# Take-out robot for injection moulding machines

**Who needs it**
- Moulding shops with presses of 160 to 400 t, which buy it with a press or add it to one they own.
- Today an operator opens the guard and lifts parts out by hand. The robot reaches into the open mould from above, takes the part and sets it down beside the press.

**Performance**
- Travel: 2250 mm along the beam, 550 mm in the mould's opening direction, 1000 mm vertically; positions programmable.
- Speeds: 2, 1.5 and 2.5 m/s in that order.
- Wrist: flip 90°, turn 180°, both at 150°/s.
- Payload: 8 kg with gripper, centre of gravity up to 100 mm in front of the gripper's seat.
- One take-out every 20 s, two shifts.

**Fits onto**
- The press's riser, under the mould end of the beam: six M12 screws in two rows 280 mm apart, pitch 160 mm; two 10 mm dowels 320 mm apart on the centre line.
- Gripper: four M6 screws, one 5 mm and one 6 mm pin, all on a 55 mm circle.
- Transport fork tubes: pairs of M12 screws 170 mm apart.
- Supply: 3 x 400 V through a separate cabinet; air at 5 to 6 bar.

**Limits**
- Mass without riser and cabinet: 400 kg.
- Height above the riser: 1.7 m.
- Swept length along the beam: 3.5 m.

**Safety and surroundings**
- Stops to EN 60204-1. Loss of power or air must not drop the arm or the part, or let the wrist swing.
- The press may close only on a signal that the arm is clear.
- 10 to 40 °C, plastic dust, fallen sprues, release-agent mist.
- The plant's fitters service it with hand tools, with the beam left on the press.

**Business**
- 200 a year.
- Works cost without cabinet: at most €12,000.

## Design

**What the robot has to carry**

My mass plan is 67 kg for traverse carriage and frame, 55 kg for the demould carriage with mast, 33 kg for arm and wrist, and 8 kg of payload. So 163 kg travels along the beam, 96 kg along the frame and 41 kg vertically. The riser holds only the mould end, so the beam is a cantilever. Its worst case is the carriage at the set-down end with the arm fully forward.

**1. Three straight axes with a one-piece arm**

A jointed-arm robot with this reach must swing its elbow clear of press and guard, and costs more than three plain slides. A two-stage arm would save height, but needs a second set of rails. The one-piece arm tops out 1483 mm above the riser, inside 1.7 m, so it wins.

**2. A closed steel tube for the overhung beam**

- The tube is 340 x 140 x 5 mm, with I about 17.3 million mm⁴. At the set-down end, 1600 N acts 2185 mm from the pad: F·a³/3EI = 1.5 mm. In aluminium it would be three times that, and the 400 kg limit leaves room for steel.
- Arm and demould carriage hang about 870 mm in front of the tube's middle: 942 N x 0.87 m = 0.82 kN m of twist, or about 1 kN m with the frame's own overhang. A closed tube turns by 0.0006 rad. The same wall slit open would be about 1100 times softer.
- Six folded diaphragms keep the tube square.
- The take-out position lies over the pad, where sag is least.

**3. V rails and cam rollers**

Recirculating-ball rails are more precise, but cost more and tolerate dust less well. I use ground V rails of C45 and sealed cam rollers; this choice follows from the cost limit. Felt wipers clean and oil the rails.

- Traverse: with the arm forward, the weight tries to lift the rear rail's rollers with 942 x 693/360 = 1.8 kN. So eight 30 mm rollers stand in pairs at 90° and hold both ways. Their stations are 410 mm apart.
- Demould: four blocks with two 19 mm rollers each. Set screws push the rails against them.
- Vertical: four more blocks, at stations 418 mm apart. One roller at each station is eccentric by 0.25 mm, which gives 0.18 mm across the rail. Extrusions scatter more than that, so its block stands on a picked shim, 0.1 to 0.9 mm.

**4. One open profile for frame and mast**

Both frame members and the mast use one 100 x 130 mm section with 12 mm walls. That is 4 m a robot, or 800 m a year from one die. The members hold the demould rails inside, and the arm slides in the mast's open side. An open section twists easily, so tie plates close the frame's ends and two 40 mm bulkheads join the mast's flanges.

**5. Rack and pinion on every axis**

A broken belt would drop the arm, whereas a rack stays locked to the motor's brake. One pinion, module 2 with 24 teeth, serves all three axes and the wrist. It moves 150.8 mm a turn.

| Axis | Motor, reducer | Rated thrust | Peak | Load |
|---|---|---|---|---|
| Traverse | 2.4 N m, 5:1 | 2.4 x 5 x 0.95/0.024 = 475 N | 1400 N | 163 kg; the peak gives 8.6 m/s² before the rotor's share |
| Demould | 2.4 N m, 5:1 | 475 N | 1400 N | 96 kg; the peak gives 14.6 m/s² before the rotor's share |
| Vertical | 4.8 N m, 4:1 | 760 N | 1500 N | 402 N to hold |

At 2 m/s with 5:1, and at 2.5 m/s with 4:1, the motors turn at about 4000 rpm, which is where 1 kW gives 2.4 N m and 2 kW gives 4.8 N m. The vertical brake holds 9 x 4/0.024 = 1500 N.

**6. Ends of travel**

Slow-down cams come first, then hydraulic absorbers. The traverse brings ½ x 163 x 2² + 1400 x 0.05 = 396 J to a 500 J absorber, and its rotor about 26 J more: 422 J. The demould brings 108 + 35 + 15 = 158 J to 220 J. The vertical brings ½ x 41 x 2.5² + (1500 + 402) x 0.025 = 176 J, and a solid rotor of 2.3 kg and 29 mm radius about 85 J more at 4000 rpm. That makes 261 J at full speed, and 128 + 27 + 85 = 240 J on the way up, too much for the 220 J absorbers of the demould axis. So both ends have an M36 absorber for 400 J in the same 25 mm, which the bulkheads hold clear of the arm. It is to be tested at full speed.

**7. A wrist that stays put without air**

- A crank loses 30% of its lever 45° from square. A rack on the piston rod keeps 24 mm throughout.
- The payload asks 8 x 9.81 x 0.199 = 15.6 N m, about 16.5 with the swivel. A 63 mm piston at 5 bar, less a quarter for friction, gives 1170 N x 0.024 = 28 N m.
- Pilot-operated check valves lock the piston when air or power fails.
- The turn is a bought vane unit with its own table bearing.

**8. Cables, hoses and the clear signal**

Lines enter under the beam's cable end, run inside the tube and rise into the first of three chains. Nine lines cross each of the first two chains; six tubes and one cable go on to the arm. A junction box on the carriage gathers valves and switches, so one signal cable links them to the cabinet. One switch is made only with the arm up, another only outside the mould; the press needs either.

**How the pieces are made at 200 a year**

- Beam: sawn tube. The mounting pad, stop pads and seats are welded on oversize, then milled and tapped on the weldment, so no shims are needed there.
- Members, mast, arm, roller bars and blocks, clip-in covers: extruded, sawn and drilled. Only the mast's motor seat and two of the blocks need milling as well.
- Carriage, cross and motor plates: milled 6061.
- Hood, tray, box and brackets: laser-cut and folded, with bend radii equal to the sheet's thickness.
- Rails: flat bar, drilled, induction-hardened and ground.
- Pinions and racks: teeth cut in 42CrMo4 and C45.
- Bought: gearmotors, rollers, absorbers, chains, valves, turn unit, sensors.

**Assembly and service**

1. Weld, machine and paint the beam; fit carriers, rails, rack and cams.
2. Build the frame on its carriage plate, run it on from the cable end, preload the rear roller bar and fit the stops.
3. Build the wrist and bolt it to the arm.
4. Lay the arm into the mast, pick shims and set the eccentric rollers.
5. Run this carriage into the frame from the front; fit the demould drive, tie plate and end cap.
6. Set the demould rails, then clip in strips and covers.
7. Fit valves, box, chains and cables.

For service the carriage leaves by the frame's front, and the frame by the beam's cable end. The beam stays on the press.

**Check against the brief**

- Travel and wrist angles: met, 2250, 550 and 1000 mm; 90° and 180°.
- Linear speeds: met by motor speed. Wrist speed: set at the restrictors, to be tested.
- Take-out every 20 s: met by the moves. At full strokes, two traverses, four demould and four vertical strokes and two turns take 2 x 1.4 + 4 x 0.6 + 4 x 0.8 + 2 x 1.2 = 10.8 s.
- Payload: met for lift and flip, while the control keeps vertical acceleration under 9 m/s². With the tool forward, the 4.5 bar at which the pressure switch stops the robot hold the flip on its stop only up to 1403 x 0.024/16.5 = 2.0 g. A peak-torque stop on the way down exceeds that: with the rotor's 27 kg, (1500 - 402)/(41 + 27) = 16 m/s² beside gravity, or 2.6 g. So this drive must stop at 9 m/s², in 2.5/9 = 0.28 s. In a power cut the brake bites as hard; the tool's dip on the trapped air has to be worked out. The turn gives 3.7 N m at 4.5 bar, so the load's centre must stay within 3.7/(8 x 9.81) = 47 mm of the turning axis at rest, and within 3.7/(8 x 18.81) = 24.6 mm at that acceleration. The brief names no such offset; the buyer still has to be asked.
- Riser, gripper and fork-tube patterns, 400 V supply: met. Air: met from 5 bar, because the pressure switch is set to 4.5 bar; set to 5, it might stop the robot at 5 bar itself.
- Height: met, 1483 mm. Swept length: met, about 3.16 of 3.5 m, including the outrigger and the first chain's bend.
- Mass: met. I budgeted 320 kg; the pieces add up to about 356 of 400 kg.
- Stop: category 1 of EN 60204-1; drives brake, then lose power after 0.3 s. The traverse needs 2 x (163 + 13)/1400 = 0.25 s with its rotor; to be tested.
- Loss of power or air: the brakes hold the axes, check valves the flip, a closed-centre valve the turn, and the ejector's non-return valve the suction cups. Leakage is to be tested. An air-driven gripper keeps the part too when the air fails: a plate with a pilot-operated check valve lies under its valve and shuts its line, with leakage to be tested there as well. Without the plate, only a gripper that closes by spring or brings its own check valve would hold. The valve's other outlet, plugged at the manifold, opens the check valve when the part is set down.
- Clear signal: two switches give it, but each on a single channel, so one that sticks could let the press close on the arm. Before release the performance level to EN ISO 13849-1 must be worked out, and a second channel added if it falls short.
- Dust, release-agent mist, temperature: to be tested. Fallen sprues: guards cover the two open meshes. Two-shift life: at 2880 take-outs a day, to be calculated for rollers and rails, then tested.
- Hand-tool service: the layout allows it; to be tried on the first robot.
- Cost: not costed, so the €12,000 isn't shown; a priced parts list must settle it. Roller guides, the shared profile and the shared pinion serve it.

Weak spots that stay open:

- The tool's path drops about 2.8 mm from mould to set-down end: 1.5 mm from the carriage, 0.8 mm from the beam's own weight and 0.5 mm from the twist. The program must correct for it.
- The demould blocks are only 240 mm apart. Full acceleration with the arm down puts about 0.6 kN m on them, or 1.3 kN a block. The control therefore holds the axis to 7 m/s² there, which halves both, and a stroke still takes only 0.55/1.5 + 1.5/7 = 0.58 s. A stop at peak torque brings the full load, so it must be ramped at 7 m/s² too, which takes 0.21 of the 0.3 s.

design.py (build123d, millimetres) builds the pieces and their assembly, and ends with product, the parts list, where each made piece names the folder of its shop programs. Its other words: bodies: what moves as one, the first standing still; joins: how the copies of a body hold; joints: a tree, each at 0 in the pose drawn; stops: copies that meet at the end of a range; loops: pins that close a linkage; couples: gears, screws, belts and cables; cables: drawn only; order: each copy with the way it comes from, and how far; show: about six seconds of the product at work; stands: false if it is held, hung or bolted down; mounted: what a wall, door or bench holds; yearly: how many are made in a year; spec: the ratings, loads, sizes and flows of such a product; drives: what moves each axis; tools: tool points with their payload; tolerances: datums, sizes and fits that matter, by piece. Part 1 of 5:

FILE: design.py
"""Three-axis take-out robot for injection moulding machines, with a pneumatic two-axis wrist.

x runs along the beam from its cable end, -y along the frame, z up. Heights (h) count from the beam's underside.
In the open profile of frame and mast, u counts from its back and v from its middle.
The robot works behind the press's fence. Riser, cabinet, pendant and gripper travel loose with it, and are left out.
"""
import functools
import math
from typing import NamedTuple

from build123d import *


# ---------------------------------------------------------------- axes
BEAM_Z = 530  # the beam's underside above the lowest point of the wrist
TRAVERSE_RANGE = (-1225, 1025)
DEMOULD_RANGE = (-518, 32)
VERTICAL_RANGE = (-1000, 0)
FLIP_RANGE = (0, 90)
TURN_RANGE = (0, 180)
PAYLOAD_KG = 8

# ---------------------------------------------------------------- beam
BEAM_L, BEAM_W, BEAM_H = 3000, 340, 140
BEAM_WALL, BEAM_R = 5, 8
COVER_T, COVER_LEG, COVER_LIP, COVER_SEAM = 1.5, 60, 20, 2
TUBE_L = BEAM_L - 4 * COVER_T
FRONT_COVER_L = BEAM_L / 2 - COVER_LEG - 1.5 * COVER_SEAM
COVER_SCREW_EDGE, COVER_SCREW_PITCH, END_COVER_SCREW_X = 14, 215, 35
PAD_X, PAD_L, PAD_W, PAD_T = 2760, 400, 332, 15  # so wide that its seams lie under the tube's sides
PAD_BOLTS, PAD_WINDOW = (160, 140), 220  # takes the riser: six M12, two 10 mm dowels
FORK_X, FORK_Y = (1135, 1910), 45  # the two fork tubes, by which the robot is lifted, bolt on here, one each side of its centre of gravity
FORK_PAD, FORK_BOLTS = (200, 40, 12), 170
DIAPHRAGMS_X = (6, 590, 1125, 1900, 2560, 2935)  # keep the tube square under the overhung frame
DIAPHRAGM_T, DIAPHRAGM_FLANGE, DIAPHRAGM_PLAY, DIAPHRAGM_WINDOW, DIAPHRAGM_PITCH = 3, 24, 0.3, 80, 104
PLUG_WELD_D, PLUG_WELD_X, PLUG_WELD_Y = 10, 15, 90  # holes that are welded shut onto the diaphragms' flanges and ground flush
CABLE_HOLE, CABLE_IN_X, CABLE_OUT_X = 50, 80, 1480
SEAT_Y, SEAT_T, SEAT_STEP = (3, 28), 8, (2, 4)  # bars on the tube's top edges; tops and locating edges are milled after welding
RAIL_SEAT_L = 1490  # two lengths to a rail, since the long-bed machine takes 2440
SEAT_H = BEAM_H + SEAT_T
CARRIER_L, CARRIER_WEB, CARRIER_LIP = 2990, 5, 3
RAIL_POST, RAIL_POST_H = (2, 22), 34
LEDGE_Y, LEDGE_T, RAIL_SHOULDER = 40, 6, (5, 4)
LEDGE_H = SEAT_H + RAIL_POST_H
RACK_POST, RACK_POST_H = (111, 127), 30


class Absorber(NamedTuple):
    d: int
    body: float
    stroke: float  # the run-out beyond the axis's range
    rod: float
    button: tuple
    nut: tuple  # across flats, thick

    @property
    def reach(self):
        """From the body's front to the button's face."""
        return self.stroke + self.button[1]


LARGE_ABSORBER, SMALL_ABSORBER, ABSORBER_PITCH = Absorber(33, 110, 50, 10, (25, 13), (38, 8)), Absorber(25, 100, 25, 8, (20, 8), (30, 8)), 1.5
VERTICAL_ABSORBER = Absorber(36, 100, 25, 12, (20, 8), (41, 8))  # takes arm and rotor at full speed
STOP_L, STOP_W, STOP_H, STOP_POST, STOP_FOOT, STOP_AXIS = 80, 56, 63, 30, 12, 39
STOP_Y, STOP_SCREWS_X, STOP_SCREW_Y, STOP_PAD_W = 70, (45, 69), 19, 60
STOP_TAIL = (18, 11)  # so far the traverse and demould absorbers stand out behind their stops, for the locknut
STRIKER_X, STRIKER_SIZE, STRIKER_SCREW = 180, (40, 50, 46), (10, 15)
# Under a slow-down cam the drive is held to a speed from which it stops within the range; a cam's lead is the braking distance from full speed.
LONG_CAM, SHORT_CAM = (290, 50), (140, 30)  # before and beyond the range's end
CAM_L, CAM_W, CAM_H, CAM_SCREW_EDGE = 50, 12, 10, 10
ZONE_CAM_X, ZONE_CAM_L = 1130, 1400  # covers the stretch outside the mould, and so tells the beam's ends apart
CAM_Y, SWITCH_GAP, SWITCH_L = 34, 2, 62  # the switches are M12 x 1 barrels, set by their threads
EARTH_BEAM, EARTH_FRAME, EARTH_CARRIAGE, EARTH_PITCH = (1580, 225), (1510, 335), (1555, 395), 20  # a screw to each lead, on a spot left bare
EARTH_WASHER = (10, 0.6)
LUG_HOLE, LUG_W, LUG_T, LUG_L, LUG_TUBE, LUG_BORE, LUG_CRIMP = 5.3, 8.5, 1.7, 20, 4.8, 3.1, 7  # ring terminal 4 mm2, M5

# ---------------------------------------------------------------- V rails, rollers and wipers (y counts from the V's sharp tip)
RAIL_T, RAIL_FLAT = 16, 1.5


class Rail(NamedTuple):
    length: float
    width: float
    hole_y: float
    pitch: float
    holes: int


TRAVERSE_RAIL = Rail(2990, 30, 22, 100, 30)
DEMOULD_RAIL = Rail(960, 22, 17, 150, 7)
VERTICAL_RAIL = Rail(1640, 22, 16.5, 152, 11)
RAIL_OVERHANG = 10
RAIL_H = LEDGE_H + RAIL_T / 2


class Roller(NamedTuple):
    d: float
    width: float
    collar: float
    stud: float
    stud_l: float
    plain: float  # the stud's unthreaded length, which sits in a reamed hole
    pitch: float


LARGE_ROLLER, SMALL_ROLLER = Roller(30, 14, 21, 12, 25, 12, 1.5), Roller(19, 11, 13, 8, 20, 10, 1.25)  # CF12 and CF8
# All three guides are preloaded, with the axis in place. Traverse: the rear roller bar is clamped to its rail and then screwed tight.
# Demould: set screws push the rails in. Vertical: one roller of the four at each station has an eccentric stud,
# and its block stands on a shim that is picked to the widths of mast and arm as they are extruded.
ROLLER_SHOULDER, RIDGE, SEAT_SPARE = 1.2, 0.5, 1
ECCENTRIC, NUT_SEAT, NUT_ROOM = 0.25, 11.5, 19  # the nut's seat lies so far behind the collar's
SHIM_T, SHIM_BRIDGE = 0.5, 6  # the middle one of five thicknesses, 0.1 to 0.9
JACK_GAP = 0.5  # behind a demould rail
BAR_L, BAR_BACK, BAR_TOP, BAR_NECK = 484, 40, 33, 23
BAR_BELLY, BAR_SKIRT, BAR_SKIRT_T, BAR_GROOVES = 28, 62, 8, (1, -46)
BAR_STATION, BAR_STAGGER, BAR_SCREWS = 205, 9, (30, 85, 140)  # all screws lie between the frame's members, in reach
BLOCK_L, BLOCK_W, BLOCK_BACK, BLOCK_STAGGER, BLOCK_SCREW_X = 64, 30, 24, 8, 24
WIPER_T, HOLDER_T, WIPER_BACK, WIPER_REACH, WIPER_SCREW, WIPER_SQUEEZE = 5, 1.5, 22, 7, (-15, 8), 0.4

# ---------------------------------------------------------------- racks, pinions and gearmotors
# The mesh is set in the clearance holes of the traverse rack, the demould motor's plate and the vertical rack.
MODULE, TEETH, PRESSURE_ANGLE, BACKLASH = 2, 24, 20, 0.1
TOOTH_PITCH, PITCH_R = math.pi * MODULE, MODULE * TEETH / 2
RACK_SIDE, RACK_HOLE_Y = 20, 11


class Rack(NamedTuple):
    teeth: int
    mesh: int  # the gap, from the rack's start, that its pinion stands in
    pitch: float  # of its screws
    holes: int

    @property
    def length(self):
        return self.teeth * TOOTH_PITCH

    @property
    def screws(self):
        return [self.length / 2 + x for x in row(self.holes, self.pitch)]


TRAVERSE_RACK, DEMOULD_RACK, VERTICAL_RACK = Rack(379, 174, 210, 12), Rack(101, 89, 150, 5), Rack(176, 168, 210, 6)
PINION_W, HUB_D, HUB_L, SHAFT_D, SHAFT_PLAY = 20, 32, 8, 16, 0.03
PINION_L = HUB_L + PINION_W
WASHER_D, WASHER_T = 25, 4
KEY_B, KEY_L, KEY_SHAFT_DEPTH, KEY_HUB_DEPTH = 5, 20, 3, 2.3  # DIN 6885 A 5 x 5
PILOT_D, NOSE_L, SHOULDER_Z, FLANGE_T = 56, 34, 37, 30
GUARD_L, GUARD_W, GUARD_R, GUARD_BORE, GUARD_SCREW_X = 86, 62, 3, 57, 36  # keeps fingers and fallen sprues out of the two open meshes
GUARD_STEP = (19, 22)  # the rack passes 3 mm from it
TRAVERSE_GUARD_H, GUARD_FLOOR, DEMOULD_GUARD_H = 52, 4, 50  # the left side plate closes the demould guard


class Motor(NamedTuple):
    side: float
    length: float
    cover: float
    bolts: float
    ratio: int
    brake: float
    post: float  # from its side to the axis of its plugs


SMALL_MOTOR, LARGE_MOTOR = Motor(85, 230, 45, 35, 5, 26, 52), Motor(115, 282, 55, 45, 4, 35, 30)
MOTOR_WALL, MOTOR_SHAFT_D, OUTPUT_D, GEAR_ROOM_D = 7, 12, 20, 48
POST_SIDE, PLUG_L, PLUG_THREAD_L = 26, 50, 8
POWER_THREAD, RESOLVER_THREAD = 23, 17  # neither plug goes on the other's socket

# ---------------------------------------------------------------- traverse carriage and frame
FRAME_X, FRAME_W, FRAME_FRONT, FRAME_REAR = 1600, 500, -865, 425
PLATE_T, PLATE_W = 20, BEAM_W + 2 * (RAIL_OVERHANG + BAR_BACK)
PLATE_TOP = RAIL_H + BAR_TOP + PLATE_T
PLATE_WINDOW, PLATE_WINDOW_Y = (240, 130), 210
TRAVERSE_MOTOR_XY, TRAVERSE_SWITCH_X = (1680, 84), 1732
PROFILE_U, PROFILE_V, PROFILE_WALL = 100, 130, 12
RIB_U, RIB_V = 25.5, (8, 26)
SLOT_W, SLOT_LIP, SLOT_DEPTH, UNDERCUT = 9, 2.5, 4.5, 0.8
SLOTS_U, SLOT_V = (19, 58), 55.5
CHANNEL_W, CROWN, CHANNEL_COVER_T = 72, 6, 1.5
STRIP_T, CLIP_PLAY, BARB_PLAY, BARB = 1, 0.05, 0.25, 0.5
FLANGE_SCREWS_U = (39, 85)
MEMBER_L, FRAME_H = FRAME_REAR - FRAME_FRONT, PLATE_TOP + PROFILE_V / 2
FRAME_TOP = PLATE_TOP + PROFILE_V
FRAME_LEFT, FRAME_RIGHT = FRAME_X - FRAME_W / 2, FRAME_X + FRAME_W / 2
MEMBER_SCREWS_Y, MEMBER_DOWELS_Y = (25, 170, 315), (105, 235)
DEMOULD_RAIL_Y, DEMOULD_TIP_U = -370, PROFILE_WALL + JACK_GAP + DEMOULD_RAIL.width + RAIL_FLAT
DEMOULD_RACK_U = 88
TIE_H, TIE_T, CAP_T, CAP_R, CAP_CORNER, CAP_SCREWS = 134, 10, 12, 8, 10, (120, 45)
HOOD_X, HOOD_Y, HOOD_W, HOOD_FOOT, HOOD_FLANGE, HOOD_T = 1368, (-12, 420), 102, 42, 40, 3
HOOD_SCREWS_Y = (25, 105, 265, 385)
TRAY_Y, TRAY_W, TRAY_H, TRAY_T, TRAY_SCREWS_Y = (-765, -25), 108, 30, 2, (-740, -540, -60)

# ---------------------------------------------------------------- demould carriage and mast
CARRIAGE_Y, SIDE_L, SIDE_H, SIDE_T, SIDE_BLOCKS = -160, 308, 90, 15, 120
SIDE_U = DEMOULD_TIP_U + BLOCK_BACK
CROSS_L, CROSS_H, CROSS_T, CROSS_SCREW_V, CROSS_R = FRAME_W - 2 * (SIDE_U + SIDE_T), 60, 16, 22, 8
FRONT_CROSS_H, FRONT_ABSORBER_X = 80, 1505
CROSS_BELLY, CROSS_BELLY_H, CROSS_TOWER, CROSS_TOP = 145, 248, (1477, 1705), 450
DEMOULD_MOTOR_Y, MOTOR_PLATE_REAR, MOTOR_PLATE_H, MOTOR_PLATE_SCREWS_H = -59, -12, (250, 356), (275, 320, 345)
DEMOULD_MOTOR_X = FRAME_LEFT + DEMOULD_RACK_U + SHOULDER_Z + HUB_L + PINION_W / 2
DEMOULD_MOTOR_H = PLATE_TOP + PROFILE_WALL + RACK_SIDE - MODULE + PITCH_R
DEMOULD_SWITCH_Y, DEMOULD_SWITCHES_H = -160, (274, 342)  # a switch and a track to each end
MAST_X, MAST_Y, MAST_FOOT, MAST_TOP = 1540, -185, -150, 1285
MAST_FRONT, MAST_REAR = MAST_Y - PROFILE_V / 2, MAST_Y + PROFILE_V / 2
MAST_SCREWS_FRONT_H, MAST_SCREWS_REAR_H, MAST_DOWEL_H = (292, 324), (265, 430), 350
VERTICAL_MOTOR_H, MOTOR_GAP = 50, 2
EYE_UV = (15, 17)  # the eye lifts mast, carriage and arm into the frame; the whole robot goes by its fork tubes, its three brakes shut
FOOT_PLATE_U, FOOT_PLATE_T, FOOT_OPENING, FOOT_SCREW = (-6, 64), 2, (28, 50), (6.5, 43.5)  # keeps the strips and the lower cover in their slots
GUIDE_U, GUIDE_H, GUIDE_T = (59, 154), (MAST_FOOT, 240), 12
GUIDE_SCREW_U, GUIDE_SCREWS_H = 90, (-138, -88, -38, 12, 162, 212)
STATIONS_H = (-110, FRAME_H)  # the arm runs in blocks on the guide plates and on the cross plates
SPANNER_WAY_U = (113, 155)  # to an eccentric roller's nut
MAST_STOPS_H, MAST_STOP_H, MAST_STOP_U = (225, -120), 40, 64  # bulkheads: they tie the mast's flanges together and carry the shock absorbers
MAST_STOP_RACK, MAST_STOP_PLAY, MAST_STOP_R = (42, 19), 2, 5.5
MAST_ABSORBER_UV, MAST_STOP_SCREW, MAST_STOP_TIE_U = (42, -10), 10, 34
MAST_STOP_SCREW_V = -28  # beside the absorber; low heads, since the mast's cover curves down here
SWITCH_PLATE_U, SWITCH_PLATE_H, SWITCH_PLATE_T, SWITCH_PLATE_SCREW = (30, 96), 56, 8, 15
VERTICAL_SWITCH_U, VERTICAL_SWITCH_H = 80, 400
ARM_UP_U, ARM_UP_H = 86, 600  # a switch of its own on the mast's rear, with one cam, made at the top of the stroke only
BOX_Y, BOX_W, BOX_H, BOX_T, BOX_LIP = (-247, -10), 110, 84, 2, 16
BOX_SCREWS_X, BOX_SCREWS_Y, LID_SCREWS_X, LID_SCREWS_Y = 18, (-85, -45), 45, (-215, -45)
LID_T, LID_DROP, LID_EAR_DROP, LID_EAR_U, LID_EAR_SCREW = 2, 36, 55, 17, (11, 665)
GROMMET_HOLE, GROMMET_X, GROMMET_Z, GROMMET_SIDE_Y = 40, 25, 46, -130
BOARD_W, BOARD_L, BOARD_T, BOARD_Y, BOARD_HOLES, STANDOFF_L = 74, 136, 2.4, -90, (31, 62), 10
BRACKET_T, BRACKET_X, BRACKET_FOOT, BRACKET_SHELF = 5, (1376, 1538), (1480, 385), (100, 75)
BRACKET_WAIST_H, BRACKET_SCREWS = 455, ((1492, 1528), (400, 435))
VALVES_X, VALVES_H, VALVES_W, VALVES_L, VALVES_DEPTH, VALVE_PITCH, VALVES_SCREWS = 1433, 530, 90, 130, 70, 30, (33, 53)
MANIFOLD_T, VALVE_SIZE, VALVE_SCREW_X, VALVE_PORT_PITCH = 30, (66, 20, 22), 27, 14
CHECK_PLATE_T = 12  # under the gripper's valve; it shuts the gripper's line when the air fails
SOLENOID_X, SOLENOID_L = 11, 14  # a valve's two coils, with one plug between them
BOSS_D, BOSS_L, PRESSURE_SWITCH = 14, 14, (17, 30)
PLUGGED_PORTS = (2,)  # the gripper's valve uses one outlet; the other only opens the check valve in the plate
EJECTOR_X, EJECTOR_H, EJECTOR_SIZE, EJECTOR_SCREWS = 1501, 410, (38, 70, 50), ((9, -25), (9, 7))
EJECTOR_VENT_PORT = (9, EJECTOR_SIZE[1] / 2, 42)  # air on it opens the vent valve, and the cups let go
OUTRIGGER_X, OUTRIGGER_H, OUTRIGGER_W, OUTRIGGER_T, OUTRIGGER_SCREWS = 1640, 415, 70, 6, ((1655, 1690), (414, 440))
CHAIN_POST_H, CHAIN_POST_W, CHAIN_POST_LEG, CHAIN_POST_T, CHAIN_POST_SCREW = (335, 609), 88, 44, 4, (25, 16)

# ---------------------------------------------------------------- arm
ARM_FOOT, ARM_TOP = -180, 1464
ARM_U, ARM_V, ARM_CHAMFER, SPINE_U, SPINE_V = (67, 108), 35, 6, 141, 17.5
ARM_LIP_U, ARM_LIP_V = (65, 80), (28, 42)
ARM_VOID = ((75, 19), (83, 19), (83, 30), (99, 30), (99, 12), (124, 12))  # half of it
ARM_END_SCREWS = ((75, -27), (75, 27), (133, 0))
VERTICAL_RAIL_U, VERTICAL_TIP_V = ARM_U[1] + RAIL_T / 2, SPINE_V + VERTICAL_RAIL.width + RAIL_FLAT
ARM_CAP_T = 4
DOG_U, DOG_V, DOG_FOOT, DOG_H, DOG_SCREWS = 32, (-35, 15), 1305, 54, ((-27, 5), 15)
DUCT_H, DUCT_U, DUCT_V, DUCT_WALL, DUCT_SCREW_PITCH = (-165, 710), 30, 60, 2, 390
CHAIN_PLATE_H, CHAIN_PLATE_W, CHAIN_PLATE_LEG, CHAIN_PLATE_T, CHAIN_PLATE_SCREWS_H = (711, 994), 84, 54, 2, (740, 880)

# ---------------------------------------------------------------- wrist (from the flip axis)
WRIST_U, WRIST_H = 87, -480
BARREL_W, BARREL_FRONT, BARREL_REAR, BARREL_FOOT, BARREL_VOID = 76, -65, 72, 115, 40
ADAPTER_W, ADAPTER_Y, ADAPTER_T, ADAPTER_R = 114, (-62, BARREL_REAR), 20, 4
BARREL_TOP = ARM_FOOT - WRIST_H - ADAPTER_T
BARREL_SCREWS = ((22, -46), (30, 62))
CYLINDER_D, CYLINDER_FOOT, ROD_D, ROD_PITCH_LINE, PORTS_Z = 63, 190, 20, 8, (197, 263)
CYLINDER_Y = PITCH_R + ROD_PITCH_LINE
BUSH_D, BUSH_L, BUSH_TIGHT, BUSH_HEAD, GREASE_GROOVE = 25, 40, 0.04, (36, 10), (21.5, 3)  # pressed home on its head, which holds the rod's seal
ROD_TIP, ROD_GAPS, ROD_PLAY = -50, (-8, 2), 0.12  # the chrome takes 0.03 of the play, and the bush's press 0.025
PISTON_Z, PISTON_L, PISTON_PLAY, PISTON_RECESS = 204, 18, 0.1, 2
FACE_SEAL, FACE_SEAL_SEAT = (6, 2), (11, 1.6)  # the O-ring that shuts the way past the piston's screw
PLUG_CAP_L, PLUG_RIM, RIM_PLAY = 14, (67, 3), 0.4
CORD, GROOVE_W, GROOVE_DEPTH = 3, 4, 2.5  # O-rings 57 x 3 and 20 x 3, ISO 3601
CHEEK_T, CHEEK_FRONT, CHEEK_REAR, CHEEK_FOOT, CHEEK_TOP, CHEEK_KNEE, CHEEK_R = 16, -60, 100, -50, 160, (20, 50), 9
CHEEK_SCREWS, CHEEK_DOWELS = ((-15, 50), (127, 150)), ((5, 138), (30, 138))
BEARING_BORE, BEARING_D, BEARING_W, BEARING_RING, BEARING_TIGHT = 12, 28, 8, 17.1, 0.02  # 6001 in an N7 seat
JOURNAL_D, END_FLOAT = 12.01, 0.3  # m5; the right seat is deeper, so that the cheeks can't clamp the bearings
LONG_KEY_L, RELIEF_D, RELIEF_W = 70, 11.6, 1
SWIVEL_W, SWIVEL_PLATE, LUG_R, LUG_FILLET, SWIVEL_PLAY, SET_SCREW_Z = 74, (30, 42), 18, 6, 0.2, 26
# The swivel's horn and tail each carry a hard button. It meets its damper square at half stroke, and 3 degrees off at either end.
STRIKE_R, STRIKE_ANGLE, STRIKE_X, STRIKE_ARM, STRIKE_END, BUTTON = 68, 30, 22, 16, 76, (12, 5, 8)
HORN_ROOT = (48, 52)  # where the plate ends, and the radius at which the horn begins
DAMPER_D, DAMPER_STROKE, DAMPER_BEHIND = 12, 7, 42
BRIDGE_AF, BRIDGE_SCREW_Z, BRIDGE_Z = 36, 12, STRIKE_R / math.cos(math.radians(STRIKE_ANGLE))  # both dampers' axes cross the bridge's
SENSOR_R, SENSOR_L = 62, 38
YOKE_W, YOKE_H, YOKE_Y, YOKE_SCREW_X = 24, 20, (38, 80), 6  # backs the rack against the pinion's thrust
YOKE_BAR_Y, YOKE_BAR_H, YOKE_BAR_SCREW_Z = (YOKE_Y[1], CHEEK_REAR), 30, 8
TURN_W, TURN_L, TURN_HEAD, TURN_SCREW, TURN_FLANGE, TURN_FACE, TURN_PCD, TURN_SPIGOT = 70, 43, (52, 16), 28, (56, 10), 47, 32, 12
VANE_R, VANE_HUB, VANE_Z = 29, 9, (6, 33)
TOOL_D, TOOL_T, TOOL_PCD, TOOL_PINS = 74, 10, 55, (5, 6)  # takes the gripper one way round only: four M6, a 5 and a 6 mm pin on a 55 circle
SPLITTER_YZ, SPLITTER_SIZE, SPLITTER_SCREW, SPLITTER_PITCH = (-10, 220), (104, 25, 18), 46, 18
CLAMPS_YZ, CLAMP_SIZE, CLAMP_SCREW = ((50, 95, 90), (22, 10, 25)), (12, 38, 12), 15  # y, z and slant: they lead the turn unit's lines over the flip axis
CLAMP_LINES = ((6, -8), (6, 0), (4, 7))  # diameter and place
SOCKET_Y, SOCKET_SCREW, SOCKET_TILT = -38, 18, 35


# ---------------------------------------------------------------- cable chains
class Chain(NamedTuple):
    name: str  # also the joint that it serves
    pitch: float
    high: float
    wide: float
    cheek: float  # each of a side's two layers
    bar: float  # a crossbar's width
    bend: float  # degrees a link
    fixed_run: int  # links before the bend
    links: int
    clasp: int  # the hinge, from the fixed end, at which its two lengths are clipped together
    holes: float
    on: str
    to: str
    sense: int  # which way the joint goes while the fixed run grows
    lines: tuple  # the diameters of its cables and tubes, side by side

    @property
    def span(self):
        return self.pitch / math.sin(math.radians(self.bend / 2))

    @property
    def stand(self):
        """From the face that an end link is screwed on to the pivots."""
        return self.high / 2 + CHAIN_PAD

    @property
    def floor(self):
        return CHAIN_PAD + CHAIN_INSET + self.cheek + 0.5

    @property
    def inside(self):
        """From its middle to the cheeks."""
        return self.wide / 2 - 2 * self.cheek - CHAIN_PLAY

    @property
    def lanes(self):
        """Each line's middle, across the chain."""
        return [(sum(self.lines[:i]) - sum(self.lines[i + 1:])) / 2 + gap for i, gap in enumerate(row(len(self.lines), LANE_GAP))]

    @property
    def relief(self):
        """From an end link's first pivot to the middle of its strain relief."""
        return self.high / 2 + 1 + RELIEF_BLOCK_L / 2


CHAIN_PAD, CHAIN_INSET, CHAIN_PLAY, CHAIN_SWING = 3, 1.5, 0.2, (-2, 29)
LANE_GAP, RELIEF_BLOCK_L, RELIEF_LIFT, RELIEF_PEG = 2.2, 20, 3.5, 6
TRAVERSE_CHAIN = Chain("traverse", 67, 66, 120, 4, 18, 22.5, 10, 29, 13, 35, "beam", "frame", -1, (10, 10, 10, 10, 8, 8, 10, 8, 4))
DEMOULD_CHAIN = Chain("demould", 46, 40, 100, 2.5, 24, 22.5, 6, 23, 21, 23, "frame", "carriage", -1, (4, 4, 4, 8, 8, 10, 10, 10, 10))
VERTICAL_CHAIN = Chain("vertical", 47, 32, 75, 2.5, 28, 20, 13, 25, 16, 10, "carriage", "arm", 1, (5, 6, 6, 6, 6, 6, 6))
CHAINS = (TRAVERSE_CHAIN, DEMOULD_CHAIN, VERTICAL_CHAIN)
TRAVERSE_BEND_X, TRAVERSE_CHAIN_Y = 685, 192
DEMOULD_BEND_Y, DEMOULD_CHAIN_X = -598, 1421
VERTICAL_BEND_H = 1059
HOOD_TOP = BEAM_H + TRAVERSE_CHAIN.span
BOX_FOOT = FRAME_TOP + TRAY_T + DEMOULD_CHAIN.span - BOX_T
ARM_RUN_X = MAST_X + SPINE_U + CHAIN_PLATE_T + VERTICAL_CHAIN.stand
CHAIN_POST_X = ARM_RUN_X + VERTICAL_CHAIN.span + VERTICAL_CHAIN.stand
COIL_CENTRE, COIL_RADII, COIL_H = (315, 160), (190, 240), 215
CABINET_PLUG, GLAND_L = (105, 45, 62), 22
PLUG_GLAND = (CABINET_PLUG[0] / 2 + GLAND_L, 0, -8)

# ---------------------------------------------------------------- screws
# All screws and roller studs go in with medium thread lock; those that turn (pinions, piston, set screw) with the strong grade.
PITCH = {3: 0.5, 4: 0.7, 5: 0.8, 6: 1.0, 8: 1.25, 10: 1.5, 12: 1.75}
CLEAR = {3: 3.4, 4: 4.5, 5: 5.5, 6: 6.6, 8: 9}
COUNTERBORE = {4: 8, 5: 9, 6: 11, 8: 14}
CAP_HEAD = {4: (7, 3), 5: (8.5, 4), 6: (10, 5), 8: (13, 6)}  # across, key
BUTTON_HEAD = {4: (7.6, 2.5), 5: (9.5, 3), 6: (10.5, 4), 8: (14, 5)}
CLINCH = {4: (5.4, 7.9), 5: (6.4, 8.7)}  # a clinch nut's shank and body
SCREW_KINDS = {"ISO4762": "Cap screw", "ISO7380": "Button screw", "ISO10642": "Countersunk screw", "ISO7045": "Pan screw", "ISO4026": "Jack screw", "ISO2338": "Dowel"}
DRILL_POINT = 0.3  # of the diameter
LEAD_IN = 0.5

X, Y, Z = Vector(1, 0, 0), Vector(0, 1, 0), Vector(0, 0, 1)
ON, UNDER = (Align.CENTER, Align.CENTER, Align.MIN), (Align.CENTER, Align.CENTER, Align.MAX)
SIDES = (-1, 1)


# ================================================================ places
def frame(point, x_dir=X, z_dir=Z):
    return Plane(Vector(point), x_dir, z_dir).location


def place(x, y, h, x_dir=X, z_dir=Z):
    return frame((x, y, BEAM_Z + h), x_dir, z_dir)


def guide(x, y, h, along, into):
    """A rail's frame: the origin on the sharp tip, X along the rail, Y into it."""
    return place(x, y, h, along, along.cross(into))


def facing(point, way):
    """A frame at the point with Z along way."""
    return frame(point, Y if abs(way.X) > 0.9 else X, way)


def row(count, pitch):
    return [(i - (count - 1) / 2) * pitch for i in range(count)]


def corners(x, y):
    return [(i * x, j * y) for i in SIDES for j in SIDES]


def middle(span):
    return (span[0] + span[1]) / 2


def extent(span):
    return span[1] - span[0]


def point_on(at, point):
    return (at * Pos(Vector(point))).position


def way_on(at, way):
    return point_on(at, way) - at.position


def roller_seats(roller, stations):
    """Where rollers stand on the ridge of a bar or block: (x, side) each, at 45 degrees to the rail."""
    seats = []
    for x, side in stations:
        along, across = Vector(0, 1, side).normalized(), Vector(0, -1, side).normalized()
        seats.append(frame(X * x - along * RIDGE / math.sqrt(2) + across * roller.d / 2, X, along))
    return seats


def cam_at(switch, along, end, cam):
    """A slow-down cam's middle on its track, for a switch that comes along that way to that end of its run."""
    return switch + end + along * (cam[1] - cam[0]) / 2


def strike(angle):
    """A frame on the circle of the swivel's buttons, X outward and Z the way that the flip takes them; the angle counts from the rear."""
    return WRIST * Rot(angle, 0, 0) * frame((0, STRIKE_R, 0), Y, Z)


def chain_angles(chain, shift=0):
    """Each hinge's angle when the fixed run is so many links longer."""
    first, count = chain.fixed_run + shift - 1, round(180 / chain.bend)
    return [chain.bend / 2 if i in (first, first + count) else chain.bend * (first < i < first + count) for i in range(chain.links - 1)]


def chain_links(chain, bend_at):
    links = [bend_at * Pos(-chain.fixed_run * chain.pitch, 0, 0)]
    for angle in chain_angles(chain):
        links.append(links[-1] * Pos(chain.pitch, 0, 0) * Rot(0, 0, angle))
    return links


ORIGIN = place(0, 0, 0)
BEAM_AT = place(BEAM_L / 2, BEAM_W / 2, BEAM_H / 2)
PAD_AT = place(PAD_X, BEAM_W / 2, -PAD_T)
END_COVERS = [place(0, BEAM_W / 2, BEAM_H / 2), place(BEAM_L, BEAM_W / 2, BEAM_H / 2, -X)]
FRONT_COVERS = [place(BEAM_L / 2 + s * (FRONT_COVER_L + COVER_SEAM) / 2, 0, 0) for s in SIDES]
FORK_PADS = [place(x, y, 0, X, -Z) for x in FORK_X for y in (FORK_Y, BEAM_W - FORK_Y)]
BEAM_SECTIONS = [place(x, BEAM_W / 2, BEAM_H / 2, Y, X) for x in DIAPHRAGMS_X]
DIAPHRAGMS = [at * Pos(0, -DIAPHRAGM_PLAY) for at in BEAM_SECTIONS]  # they stand on the tube's floor
CARRIERS = [place(BEAM_L / 2, 0, SEAT_H), place(BEAM_L / 2, BEAM_W, SEAT_H, -X)]
RAIL_SEATS = [at * Pos(x, 0, -SEAT_T) for at in CARRIERS for x in row(2, BEAM_L / 2)]
TRAVERSE_RAILS = [guide(BEAM_L / 2, BEAM_W / 2 + s * (BEAM_W / 2 + RAIL_OVERHANG), RAIL_H, -X * s, -Y * s) for s in SIDES]
TRAVERSE_RACK_END = TRAVERSE_MOTOR_XY[0] + TRAVERSE_RACK.mesh * TOOTH_PITCH
TRAVERSE_RACK_AT = place(TRAVERSE_RACK_END, TRAVERSE_MOTOR_XY[1] + PITCH_R, SEAT_H + RACK_POST_H + RACK_SIDE / 2, -X)
RACK_SEAT_AT = place(TRAVERSE_RACK_END - TRAVERSE_RACK.length / 2, middle(RACK_POST), BEAM_H)
STOP_REACHES = [absorber.reach + absorber.body - tail for absorber, tail in zip((LARGE_ABSORBER, SMALL_ABSORBER), STOP_TAIL)]
END_STOPS = [place(FRAME_X + end + s * (STRIKER_X + STOP_REACHES[0]), STOP_Y, SEAT_H + CARRIER_WEB, -X * s) for s, end in zip(SIDES, TRAVERSE_RANGE)]
STOP_PADS = [at * Pos(STOP_L / 2, 0, -CARRIER_WEB - SEAT_T) for at in END_STOPS]
DEMOULD_STOP_AT = place(DEMOULD_MOTOR_X - CROSS_T / 2, MOTOR_PLATE_REAR + DEMOULD_RANGE[1] + STOP_REACHES[1], PLATE_TOP, -Y)
STOP_NUT_SEAT = facing((0, 0, STOP_AXIS), -X)
TRAVERSE_ABSORBERS = [at * facing((STOP_REACHES[0], 0, STOP_AXIS), X) for at in END_STOPS]
TRAVERSE_CAMS = [place(cam_at(TRAVERSE_SWITCH_X, s, end, LONG_CAM), CAM_Y, LEDGE_H) for s, end in zip(SIDES, TRAVERSE_RANGE)]
ZONE_CAM_AT = place(ZONE_CAM_X, BEAM_W - CAM_Y, LEDGE_H)
BEAM_GROMMETS = [place(CABLE_IN_X, BEAM_W / 2, 0, X, -Z), place(CABLE_OUT_X, TRAVERSE_CHAIN_Y, BEAM_H)]
CABINET_PLUGS = [place(335, 205, 286) * Rot(0, 0, -25), place(420, 60, 293) * Rot(0, 0, 160)]

PLATE_AT = place(FRAME_X, BEAM_W / 2, PLATE_TOP - PLATE_T)
STRIKERS = [place(FRAME_X + s * (STRIKER_X - STRIKER_SIZE[0] / 2), STOP_Y, PLATE_TOP - PLATE_T) for s in SIDES]
ROLLER_BARS = [guide(FRAME_X, -RAIL_OVERHANG, RAIL_H, X, Y), guide(FRAME_X, BEAM_W + RAIL_OVERHANG, RAIL_H, -X, -Y)]
BAR_SEATS = roller_seats(LARGE_ROLLER, [(end * (BAR_STATION + side * BAR_STAGGER), side) for end in SIDES for side in SIDES])
BLOCK_SEATS = roller_seats(SMALL_ROLLER, [(side * BLOCK_STAGGER, side) for side in SIDES])
MEMBERS = [place(FRAME_LEFT, FRAME_FRONT, FRAME_H, X, Y), place(FRAME_RIGHT, FRAME_REAR, FRAME_H, -X, -Y)]
DEMOULD_TIP = FRAME_W / 2 - DEMOULD_TIP_U
DEMOULD_RAILS = [guide(FRAME_X + s * DEMOULD_TIP, DEMOULD_RAIL_Y, FRAME_H, -Y * s, X * s) for s in SIDES]
DEMOULD_RACK_AT = place(FRAME_LEFT + DEMOULD_RACK_U, DEMOULD_MOTOR_Y - DEMOULD_RACK.mesh * TOOTH_PITCH, DEMOULD_MOTOR_H - PITCH_R, Y, X)
DEMOULD_CAMS = [place(FRAME_RIGHT - PROFILE_WALL, cam_at(DEMOULD_SWITCH_Y, s, end, SHORT_CAM), h, Y, -X) for s, end, h in zip(SIDES, DEMOULD_RANGE, DEMOULD_SWITCHES_H)]
TIE_PLATES = [place(FRAME_X, FRAME_FRONT, FRAME_H, X, -Y), place(FRAME_X, FRAME_REAR, FRAME_H, -X, Y)]
END_CAP_AT = TIE_PLATES[0] * Pos(0, 0, TIE_T)
HOOD_AT = place(HOOD_X, 0, FRAME_TOP)
TRAY_AT = place(DEMOULD_CHAIN_X, middle(TRAY_Y), FRAME_TOP)

MAST_AT = place(MAST_X, MAST_Y, MAST_FOOT)
SLOTS = [Location((u, -PROFILE_V / 2), 180) for u in SLOTS_U] + [Location((0, s * SLOT_V), 90) for s in SIDES] + [Location((u, PROFILE_V / 2)) for u in SLOTS_U]
MEMBER_STRIPS = [member * slot for member in MEMBERS for slot in SLOTS[:4]]
MAST_STRIPS = [MAST_AT * slot for slot in SLOTS]
CHANNEL = Rot(0, 0, 90)
UPPER_COVER_L = MAST_TOP - VERTICAL_MOTOR_H - LARGE_MOTOR.side / 2  # it stands on the motor's flange
LOWER_COVER_L = VERTICAL_MOTOR_H - LARGE_MOTOR.side / 2 - MOTOR_GAP - MAST_FOOT
FOOT_PLATE_AT = MAST_AT * Pos(0, 0, -FOOT_PLATE_T)
SIDE_PLATES = [place(FRAME_X + s * (FRAME_W / 2 - SIDE_U), CARRIAGE_Y, FRAME_H, -Y * s, -X * s) for s in SIDES]
DEMOULD_BLOCKS = [guide(FRAME_X + s * DEMOULD_TIP, CARRIAGE_Y + end * SIDE_BLOCKS, FRAME_H, Y * end, X * s) for s in SIDES for end in SIDES]
VERTICAL_BLOCKS = [guide(MAST_X + VERTICAL_RAIL_U, MAST_Y + s * VERTICAL_TIP_V, h, Z * end, -Y * s) for s in SIDES for end, h in zip(SIDES, STATIONS_H)]
BLOCKS = DEMOULD_BLOCKS + VERTICAL_BLOCKS
ECCENTRIC_BLOCKS = (5, 6)  # upper front and lower rear, where the nut faces the mast's open side
NUT_AT = BLOCK_SEATS[1] * frame((0, 0, -NUT_SEAT), X, -Z)
SHIM_AT = frame((0, -BLOCK_BACK, 0), X, Y)
PLAIN_BLOCKS = [k for k in range(len(BLOCKS)) if k not in ECCENTRIC_BLOCKS]
PLAIN_ROLLERS = [(k, i) for k in range(len(BLOCKS)) for i in (0, 1) if k in PLAIN_BLOCKS or i == 0]  # block and seat
WIPERS = [bar * frame(X * end * BAR_L / 2, Y, X * end) for bar in ROLLER_BARS for end in SIDES] + [block * frame(X * BLOCK_L / 2, Y, X) for block in BLOCKS]
CROSS_BACK = MAST_REAR + CROSS_T
FRONT_CROSS_AT, REAR_CROSS_AT = place(FRAME_X, MAST_FRONT, FRAME_H, X, -Y), place(FRAME_X, CROSS_BACK, FRAME_H, X, -Y)
GUIDE_PLATES = [place(MAST_X, MAST_Y + s * PROFILE_V / 2, 0, X, -Y) for s in SIDES]
MAST_STOPS = [place(MAST_X, MAST_Y, h) for h in MAST_STOPS_H]
ABSORBERS = [DEMOULD_STOP_AT * facing((STOP_REACHES[1], 0, STOP_AXIS), X), place(FRONT_ABSORBER_X, FRAME_FRONT - DEMOULD_RANGE[0], FRAME_H, X, -Y),
             *[place(MAST_X + MAST_ABSORBER_UV[0], MAST_Y + MAST_ABSORBER_UV[1], h + end, X, -Z * s) for s, h, end in zip(SIDES, (DOG_FOOT, ARM_FOOT), VERTICAL_RANGE)]]
ABSORBER_NUTS = [DEMOULD_STOP_AT * STOP_NUT_SEAT, place(FRONT_ABSORBER_X, MAST_FRONT, FRAME_H, X, Y),
                 *[at * frame((*MAST_ABSORBER_UV, s * MAST_STOP_H / 2), Y, Z * s) for s, at in zip(SIDES, MAST_STOPS)]]
EYE_AT = place(MAST_X + EYE_UV[0], MAST_Y + EYE_UV[1], MAST_TOP, Y)
SWITCH_PLATE_AT = place(MAST_X + VERTICAL_SWITCH_U, MAST_FRONT, VERTICAL_SWITCH_H, X, -Y)
SWITCH_SEATS = [place(TRAVERSE_SWITCH_X, y, PLATE_TOP) for y in (CAM_Y, BEAM_W - CAM_Y)]
SWITCH_SEATS += [place(FRAME_RIGHT - SIDE_U - SIDE_T, DEMOULD_SWITCH_Y, DEMOULD_SWITCHES_H[1], Y, -X), place(MAST_X + ARM_UP_U, MAST_REAR, ARM_UP_H, X, Y),
                 SWITCH_PLATE_AT * Pos(0, 0, SWITCH_PLATE_T), place(FRAME_RIGHT - SIDE_U - SIDE_T, DEMOULD_SWITCH_Y, DEMOULD_SWITCHES_H[0], Y, -X)]
DEMOULD_REACH, MAST_REACH = SIDE_U + SIDE_T - PROFILE_WALL, PROFILE_V / 2 - ARM_V
SWITCH_REACHES = [PLATE_TOP - LEDGE_H] * 2 + [DEMOULD_REACH, MAST_REACH, MAST_REACH + SWITCH_PLATE_T, DEMOULD_REACH]
SWITCHES = [seat * Pos(0, 0, CAM_H + SWITCH_GAP - reach) for seat, reach in zip(SWITCH_SEATS, SWITCH_REACHES)]
MOTORS = [place(*TRAVERSE_MOTOR_XY, PLATE_TOP, -X, -Z), place(DEMOULD_MOTOR_X, DEMOULD_MOTOR_Y, DEMOULD_MOTOR_H, -Y, -X), place(MAST_X, MAST_Y, VERTICAL_MOTOR_H, Y, X)]
MOTOR_SIZES = (SMALL_MOTOR, SMALL_MOTOR, LARGE_MOTOR)
MOTOR_PLUGS, RESOLVER_PLUGS = ([at * frame((0, m.side / 2 + m.post, m.cover / 2 - m.length + s * POST_SIDE / 2), X, Z * s) for at, m in zip(MOTORS, MOTOR_SIZES)] for s in SIDES)
KEY_SEAT = frame((SHAFT_D / 2 - KEY_SHAFT_DEPTH, 0, 0), Z, X)
KEY_Z = SHOULDER_Z + (PINION_L - WASHER_T) / 2
WASHERS = [at * Pos(0, 0, SHOULDER_Z + PINION_L - WASHER_T) for at in MOTORS]
GUARDS = [MOTORS[0] * Pos(0, 0, PLATE_T), MOTORS[1] * Pos(0, 0, CROSS_T) * Rot(0, 0, 180)]
BRACKET_AT = place(DEMOULD_CHAIN_X, CROSS_BACK, BOX_FOOT)
BOX_AT = place(DEMOULD_CHAIN_X, middle(BOX_Y), BOX_FOOT)
LID_AT = BOX_AT * Pos(0, 0, BOX_H)
BOX_GROMMETS = [place(DEMOULD_CHAIN_X + s * GROMMET_X, BOX_Y[1], BOX_FOOT + GROMMET_Z, X, Y) for s in SIDES] + [place(DEMOULD_CHAIN_X + BOX_W / 2, GROMMET_SIDE_Y, BOX_FOOT + GROMMET_Z, Y, X)]
BOARD_AT = place(DEMOULD_CHAIN_X, BOARD_Y, BOX_FOOT + STANDOFF_L)
STANDOFFS = [BOARD_AT * Pos(x, y, -STANDOFF_L) for x, y in corners(*BOARD_HOLES)]
VALVES_AT = place(VALVES_X, CROSS_BACK, VALVES_H, X, -Y)
SOLENOID_VALVES = [VALVES_AT * Pos(0, y, MANIFOLD_T + lift) for y, lift in zip(row(4, VALVE_PITCH), (0, CHECK_PLATE_T, 0, 0))]
CHECK_PLATE_AT = SOLENOID_VALVES[1] * Pos(0, 0, -CHECK_PLATE_T)
VALVE_PORTS = [(VALVES_W / 2, y + port, 8) for y in row(4, VALVE_PITCH) for port in row(2, VALVE_PORT_PITCH)]
BOSSES = [facing((-VALVES_W / 2 - BOSS_L, y, MANIFOLD_T / 2), -X) for y in row(4, VALVE_PITCH)]  # pressure switch, two silencers, inlet
EJECTOR_AT = place(EJECTOR_X, MAST_REAR, EJECTOR_H, X, -Y)
OUTRIGGER_AT = place(OUTRIGGER_X, CROSS_BACK, OUTRIGGER_H)
EARTH_LUGS = [*[place(EARTH_BEAM[0], EARTH_BEAM[1] + y, BEAM_H, -X) for y in row(2, EARTH_PITCH)], *[place(EARTH_FRAME[0] - x, EARTH_FRAME[1], PLATE_TOP, -Y) for x in row(2, EARTH_PITCH)],
              place(EARTH_CARRIAGE[0], CROSS_BACK, EARTH_CARRIAGE[1], Z, Y)]
EARTH_BODIES = ("beam", "beam", "frame", "frame", "carriage")
CHAIN_POST_AT = place(CHAIN_POST_X + CHAIN_POST_T, MAST_Y, middle(CHAIN_POST_H), -X)

ARM_AT = place(MAST_X, MAST_Y, ARM_FOOT)
ARM_CAP_AT = place(MAST_X, MAST_Y, ARM_TOP)
VERTICAL_RAILS = [guide(MAST_X + VERTICAL_RAIL_U, MAST_Y + s * VERTICAL_TIP_V, (ARM_FOOT + ARM_TOP) / 2, Z * s, -Y * s) for s in SIDES]
VERTICAL_RACK_AT = place(MAST_X + ARM_LIP_U[0] - RACK_SIDE / 2, MAST_Y + PITCH_R, VERTICAL_MOTOR_H + VERTICAL_RACK.mesh * TOOTH_PITCH, -Z, -X)
VERTICAL_CAMS = [place(MAST_X + VERTICAL_SWITCH_U, MAST_Y - ARM_V, cam_at(VERTICAL_SWITCH_H, -s, -end, cam), Z, -Y) for s, end, cam in zip(SIDES, VERTICAL_RANGE, (LONG_CAM, SHORT_CAM))]
ARM_UP_CAM_AT = place(MAST_X + ARM_UP_U, MAST_Y + ARM_V, ARM_UP_H - VERTICAL_RANGE[1], Z, Y)
DOG_AT = place(MAST_X + ARM_U[0], MAST_Y + middle(DOG_V), DOG_FOOT + DOG_H / 2, -Y, -X)
DUCT_AT = place(MAST_X + SPINE_U + DUCT_U / 2, MAST_Y, middle(DUCT_H))
CHAIN_PLATE_AT = place(MAST_X + SPINE_U, MAST_Y, middle(CHAIN_PLATE_H))

WRIST = place(MAST_X + WRIST_U, MAST_Y, WRIST_H)
ADAPTER_AT, BARREL_AT = WRIST * Pos(0, 0, BARREL_TOP), WRIST * Pos(0, 0, BARREL_FOOT)
CYLINDER_AT = WRIST * Pos(0, CYLINDER_Y, 0)
ROD_AT = CYLINDER_AT * frame((0, 0, 0), Z, X)
PLUG_CAP_Z = BARREL_TOP - PLUG_CAP_L
PLUG_GROOVE_Z = (PLUG_CAP_L - PLUG_RIM[1]) / 2
ROD_SEAL_Z = BUSH_HEAD[1] / 2
RESTRICTORS = [WRIST * frame((0, BARREL_REAR, z), X, Y) for z in PORTS_Z]
CHEEKS = [WRIST * frame((s * BARREL_W / 2, 0, 0), Y, X) for s in SIDES]
PIVOT_AT = WRIST * frame((0, 0, 0), -Y, X)
BEARINGS = [WRIST * frame((s * BARREL_W / 2, 0, 0), Y, X * s) for s in SIDES]
HORN, TAIL = 90 + STRIKE_ANGLE, 90 - STRIKE_ANGLE - extent(FLIP_RANGE)
BRIDGE_AT = WRIST * frame((0, 0, BRIDGE_Z), Y, X)
DAMPER_SPAN = STRIKE_R * math.tan(math.radians(STRIKE_ANGLE))  # from the bridge's axis to where a damper's axis touches the circle
DAMPERS = [strike(90 + s * STRIKE_ANGLE) * frame((0, -s * STRIKE_X, s * (BRIDGE_AF / 2 - DAMPER_SPAN)), X, Z * s) for s in SIDES[::-1]]
BUTTONS = [strike(angle) * frame((0, s * STRIKE_X, s * (DAMPER_STROKE / 2 - BUTTON[1])), X, Z * s) for angle, s in zip((HORN, TAIL), SIDES)]
WRIST_SENSORS = [strike(TAIL + end) * frame((SENSOR_R - STRIKE_R, BARREL_W / 2 + CHEEK_T, DAMPER_STROKE / 2 - BUTTON[1] - STRIKE_ARM / 2), X, Y) for end in FLIP_RANGE]
YOKE_BAR_AT = WRIST * Pos(0, middle(YOKE_BAR_Y), 0)
CLAMPS = [WRIST * frame((BARREL_W / 2 + CHEEK_T, y, z), -Y.rotate(Axis.X, slant), X) for y, z, slant in CLAMPS_YZ]
SET_SCREW_SEAT = facing((-LUG_R, 0, SET_SCREW_Z), -X)
TURN_AT = WRIST * frame((0, -SWIVEL_PLATE[1], 0), X, -Y)
TOOL_AT = TURN_AT * Pos(0, 0, TURN_FACE)
SPLITTER_AT = WRIST * frame((-BARREL_W / 2, *SPLITTER_YZ), Z, -X)
SOCKET_AT = WRIST * frame((ADAPTER_W / 2, SOCKET_Y, BARREL_TOP + ADAPTER_T / 2), Y, X)
PINIONS = [at * Pos(0, 0, SHOULDER_Z) for at in MOTORS] + [PIVOT_AT * Pos(0, 0, -PINION_L / 2)]

LINKS = {
    "traverse": chain_links(TRAVERSE_CHAIN, place(TRAVERSE_BEND_X, TRAVERSE_CHAIN_Y, BEAM_H + TRAVERSE_CHAIN.stand, -X, Y)),
    "demould": chain_links(DEMOULD_CHAIN, place(DEMOULD_CHAIN_X, DEMOULD_BEND_Y, FRAME_TOP + TRAY_T + DEMOULD_CHAIN.stand, -Y, -X)),
    "vertical": chain_links(VERTICAL_CHAIN, place(ARM_RUN_X + VERTICAL_CHAIN.span, MAST_Y, VERTICAL_BEND_H, Z, -Y)),
}
END_LINKS = {name: [links[0], links[-1] * Rot(0 if name == "vertical" else 180, 0, 0)] for name, links in LINKS.items()}
RELIEFS = {chain.name: [LINKS[chain.name][i] * Pos(chain.relief, 0, 0) for i in (0, -1)] for chain in CHAINS}

# ================================================================ holes and screws
class Bore(NamedTuple):
    """A pattern of like holes: each spot is the point where the drill enters and the way it goes."""
    spots: list
    d: float
    depth: float  # at full diameter
    tap: float = 0
    pitch: float = 0
    thread: float = 0  # depth
    flat: bool = False
    sink: float = 0  # diameter of a 90 degree countersink or lead-in
    fit: bool = False  # reamed or bored to H7


def seen_from(at, spots):
    back = at.inverse()
    return [(point_on(back, point), way_on(back, way)) for point, way in spots]


def under(seats, at=Location()):
    """The spots beneath things that stand on these seats, as the piece at that place sees them."""
    return seen_from(at, [(seat.position, way_on(seat, -Z)) for seat in seats])


def threaded(spots, d, engaged, pitch=None):
    pitch = pitch or PITCH[d]
    thread = round(engaged + 1.5 * pitch, 1)
    return [Bore(spots, round(d - pitch + 0.01, 1), round(thread + 2 * pitch, 1), d, pitch, thread)]


def fitted(spots, d, depth, flat=False):
    return [Bore(spots, d, depth, flat=flat, sink=d + 2 * LEAD_IN, fit=True)]


FIXINGS = []


class Fixing:
    """Like screws or dowels. The pattern lies on the outer face of what is clamped, once at each of the places;
    grip runs from there to the tapped piece, and sunk to the underside of the head."""

    def __init__(self, screw, body, places, pattern, way, grip, sunk=0):
        self.screw, self.body, self.grip, self.sunk = screw, body, grip, sunk
        self.standard, size = screw.split()
        self.piece = f"{SCREW_KINDS[self.standard]} {size}"
        self.d, self.length = (int(v) for v in size.lstrip("M").split("x"))
        self.groups = [[(point_on(at, point), way_on(at, way)) for point in pattern] for at in places]
        self.first = len(seats_of(screw))
        FIXINGS.append(self)

    def spots(self, which=(), depth=0):
        return [(point + way * depth, way) for i, group in enumerate(self.groups) if not which or i in which for point, way in group]

    def seats(self):
        return [facing(point, -way) for point, way in self.spots(depth=self.sunk + self.length * (self.standard == "ISO2338"))]

    def clear(self, at, *which, start=0, through=None):
        """Holes in the piece at that place which the screws pass; start and through are where it begins and ends in a stack."""
        spots, depth = seen_from(at, self.spots(which, start)), (through or self.grip) - start + 0.5
        if self.standard == "ISO2338":
            return fitted(spots, self.d, depth)
        if self.standard == "ISO10642":
            return [Bore(spots, CLEAR[self.d], depth, sink=round(2.24 * self.d, 1))]
        return [Bore(spots, CLEAR[self.d], depth)] + [Bore(spots, COUNTERBORE[self.d], self.sunk, flat=True)] * bool(self.sunk and not start)

    def tapped(self, at, *which, wall=0, under=0):
        """Holes in the piece at that place which take the screws; blind, or right through a wall. The thread may go on from a bar that is welded over it."""
        spots, engaged = seen_from(at, self.spots(which, self.grip + under)), self.sunk + self.length - self.grip - under
        return fitted(spots, self.d, max(engaged + 3, wall + 2)) if self.standard == "ISO2338" else threaded(spots, self.d, max(engaged, wall + 1))

    def clinched(self, at):
        """Holes for clinch nuts, in the sheet at that place which is too thin for a thread."""
        return [Bore(seen_from(at, self.spots(depth=self.grip)), CLINCH[self.d][0], self.length - self.grip)]

    def nut_seats(self, wall):
        return [facing(point, way) for point, way in self.spots(depth=self.grip + wall)]

    def access(self, at, d, before, depth, *which):
        """Holes for the driver in a wall that stands before the screws."""
        return [Bore(seen_from(at, self.spots(which, -before)), d, depth + 0.5)]


def seats_of(screw):
    return [seat for fixing in FIXINGS if fixing.screw == screw for seat in fixing.seats()]


def rail_screws(screw, body, places, rail, grip, sunk):
    return Fixing(screw, body, places, [(x, rail.hole_y, RAIL_T / 2) for x in row(rail.holes, rail.pitch)], -Z, grip, sunk)


def rack_screws(screw, body, at, rack, grip, sunk):
    return Fixing(screw, body, [at], [(x, -RACK_HOLE_Y, RACK_SIDE / 2) for x in rack.screws], -Z, grip, sunk)


def cam_screws(body, places, length, count=2):
    return Fixing("ISO4762 M4x12", body, places, [(x, 0, CAM_H) for x in row(count, (length - 2 * CAM_SCREW_EDGE) / (count - 1))], -Z, CAM_H, 4.5)


def stop_screws(screw, body, places, grip):
    return Fixing(screw, body, places, grid(STOP_SCREWS_X, row(2, 2 * STOP_SCREW_Y), STOP_FOOT), -Z, grip)


def wiper_screws(body, places):
    return Fixing("ISO7380 M4x12", body, places, [(WIPER_SCREW[0], s * WIPER_SCREW[1], WIPER_T + HOLDER_T) for s in SIDES], -Z, WIPER_T + HOLDER_T)


def block_screws(screw, places, plate):
    return Fixing(screw, "carriage", places, [(s * BLOCK_SCREW_X, -BLOCK_BACK - plate, 0) for s in SIDES], Y, plate, 6.5)


def cross_bar_screws(y, z, half):
    """Two through each cheek into a bar that lies between them."""
    return [Fixing("ISO4762 M5x20", "arm", [WRIST], upright([s * (BARREL_W / 2 + CHEEK_T)], y, [z - half, z + half]), -X * s, CHEEK_T, 5.5) for s in SIDES]


def chain_screws(screw, chain, end, beneath=0):
    pattern = [(chain.pitch / 2, chain.floor - chain.stand, s * chain.holes) for s in SIDES]
    return Fixing(screw, (chain.on, chain.to)[end], [END_LINKS[chain.name][end]], pattern, -Y, chain.floor + beneath)


def grid(xs, ys, z):
    return [(x, y, z) for x in xs for y in ys]


def upright(xs, y, hs):
    return [(x, y, h) for x in xs for h in hs]


END_COVER_SCREWS = Fixing("ISO7380 M4x8", "beam", [at * Rot(turn, 0, 0) for at in END_COVERS for turn in (0, 180)],
                          upright([END_COVER_SCREW_X], -BEAM_W / 2 - COVER_T, row(2, BEAM_H - 2 * COVER_SCREW_EDGE)), Y, COVER_T)
FRONT_COVER_SCREWS = Fixing("ISO7380 M4x8", "beam", FRONT_COVERS, upright(row(7, COVER_SCREW_PITCH), -COVER_T, [BEAM_H - COVER_SCREW_EDGE]), Y, COVER_T)
TRAVERSE_RAIL_SCREWS = rail_screws("ISO4762 M5x60", "beam", TRAVERSE_RAILS, TRAVERSE_RAIL, RAIL_T + RAIL_POST_H, 0)
TRAVERSE_RACK_SCREWS = rack_screws("ISO4762 M5x55", "beam", TRAVERSE_RACK_AT, TRAVERSE_RACK, RACK_SIDE + RACK_POST_H, 5.5)
TRAVERSE_STOP_SCREWS = stop_screws("ISO4762 M8x30", "beam", END_STOPS, STOP_FOOT + CARRIER_WEB)
TRAVERSE_CAM_SCREWS = cam_screws("beam", TRAVERSE_CAMS, sum(LONG_CAM))
ZONE_CAM_SCREWS = cam_screws("beam", [ZONE_CAM_AT], ZONE_CAM_L, 5)

STRIKER_SCREWS = Fixing("ISO4762 M8x25", "frame", STRIKERS, [(x, y, PLATE_T) for x, y in corners(*STRIKER_SCREW)], -Z, PLATE_T, 8.5)
BAR_FIXING = Fixing("ISO4762 M8x25", "frame", ROLLER_BARS, grid([s * x for s in SIDES for x in BAR_SCREWS], [-(BAR_BACK + BAR_NECK) / 2], BAR_TOP + PLATE_T), -Z, PLATE_T, 8.5)
BAR_WIPER_SCREWS = wiper_screws("frame", WIPERS[:4])
MEMBER_FEET = [place(FRAME_LEFT, BEAM_W / 2, PLATE_TOP - PLATE_T), place(FRAME_RIGHT, BEAM_W / 2, PLATE_TOP - PLATE_T, -X)]
MEMBER_SCREWS = Fixing("ISO4762 M8x30", "frame", MEMBER_FEET, grid(FLANGE_SCREWS_U, [y - BEAM_W / 2 for y in MEMBER_SCREWS_Y], 0), Z, PLATE_T)
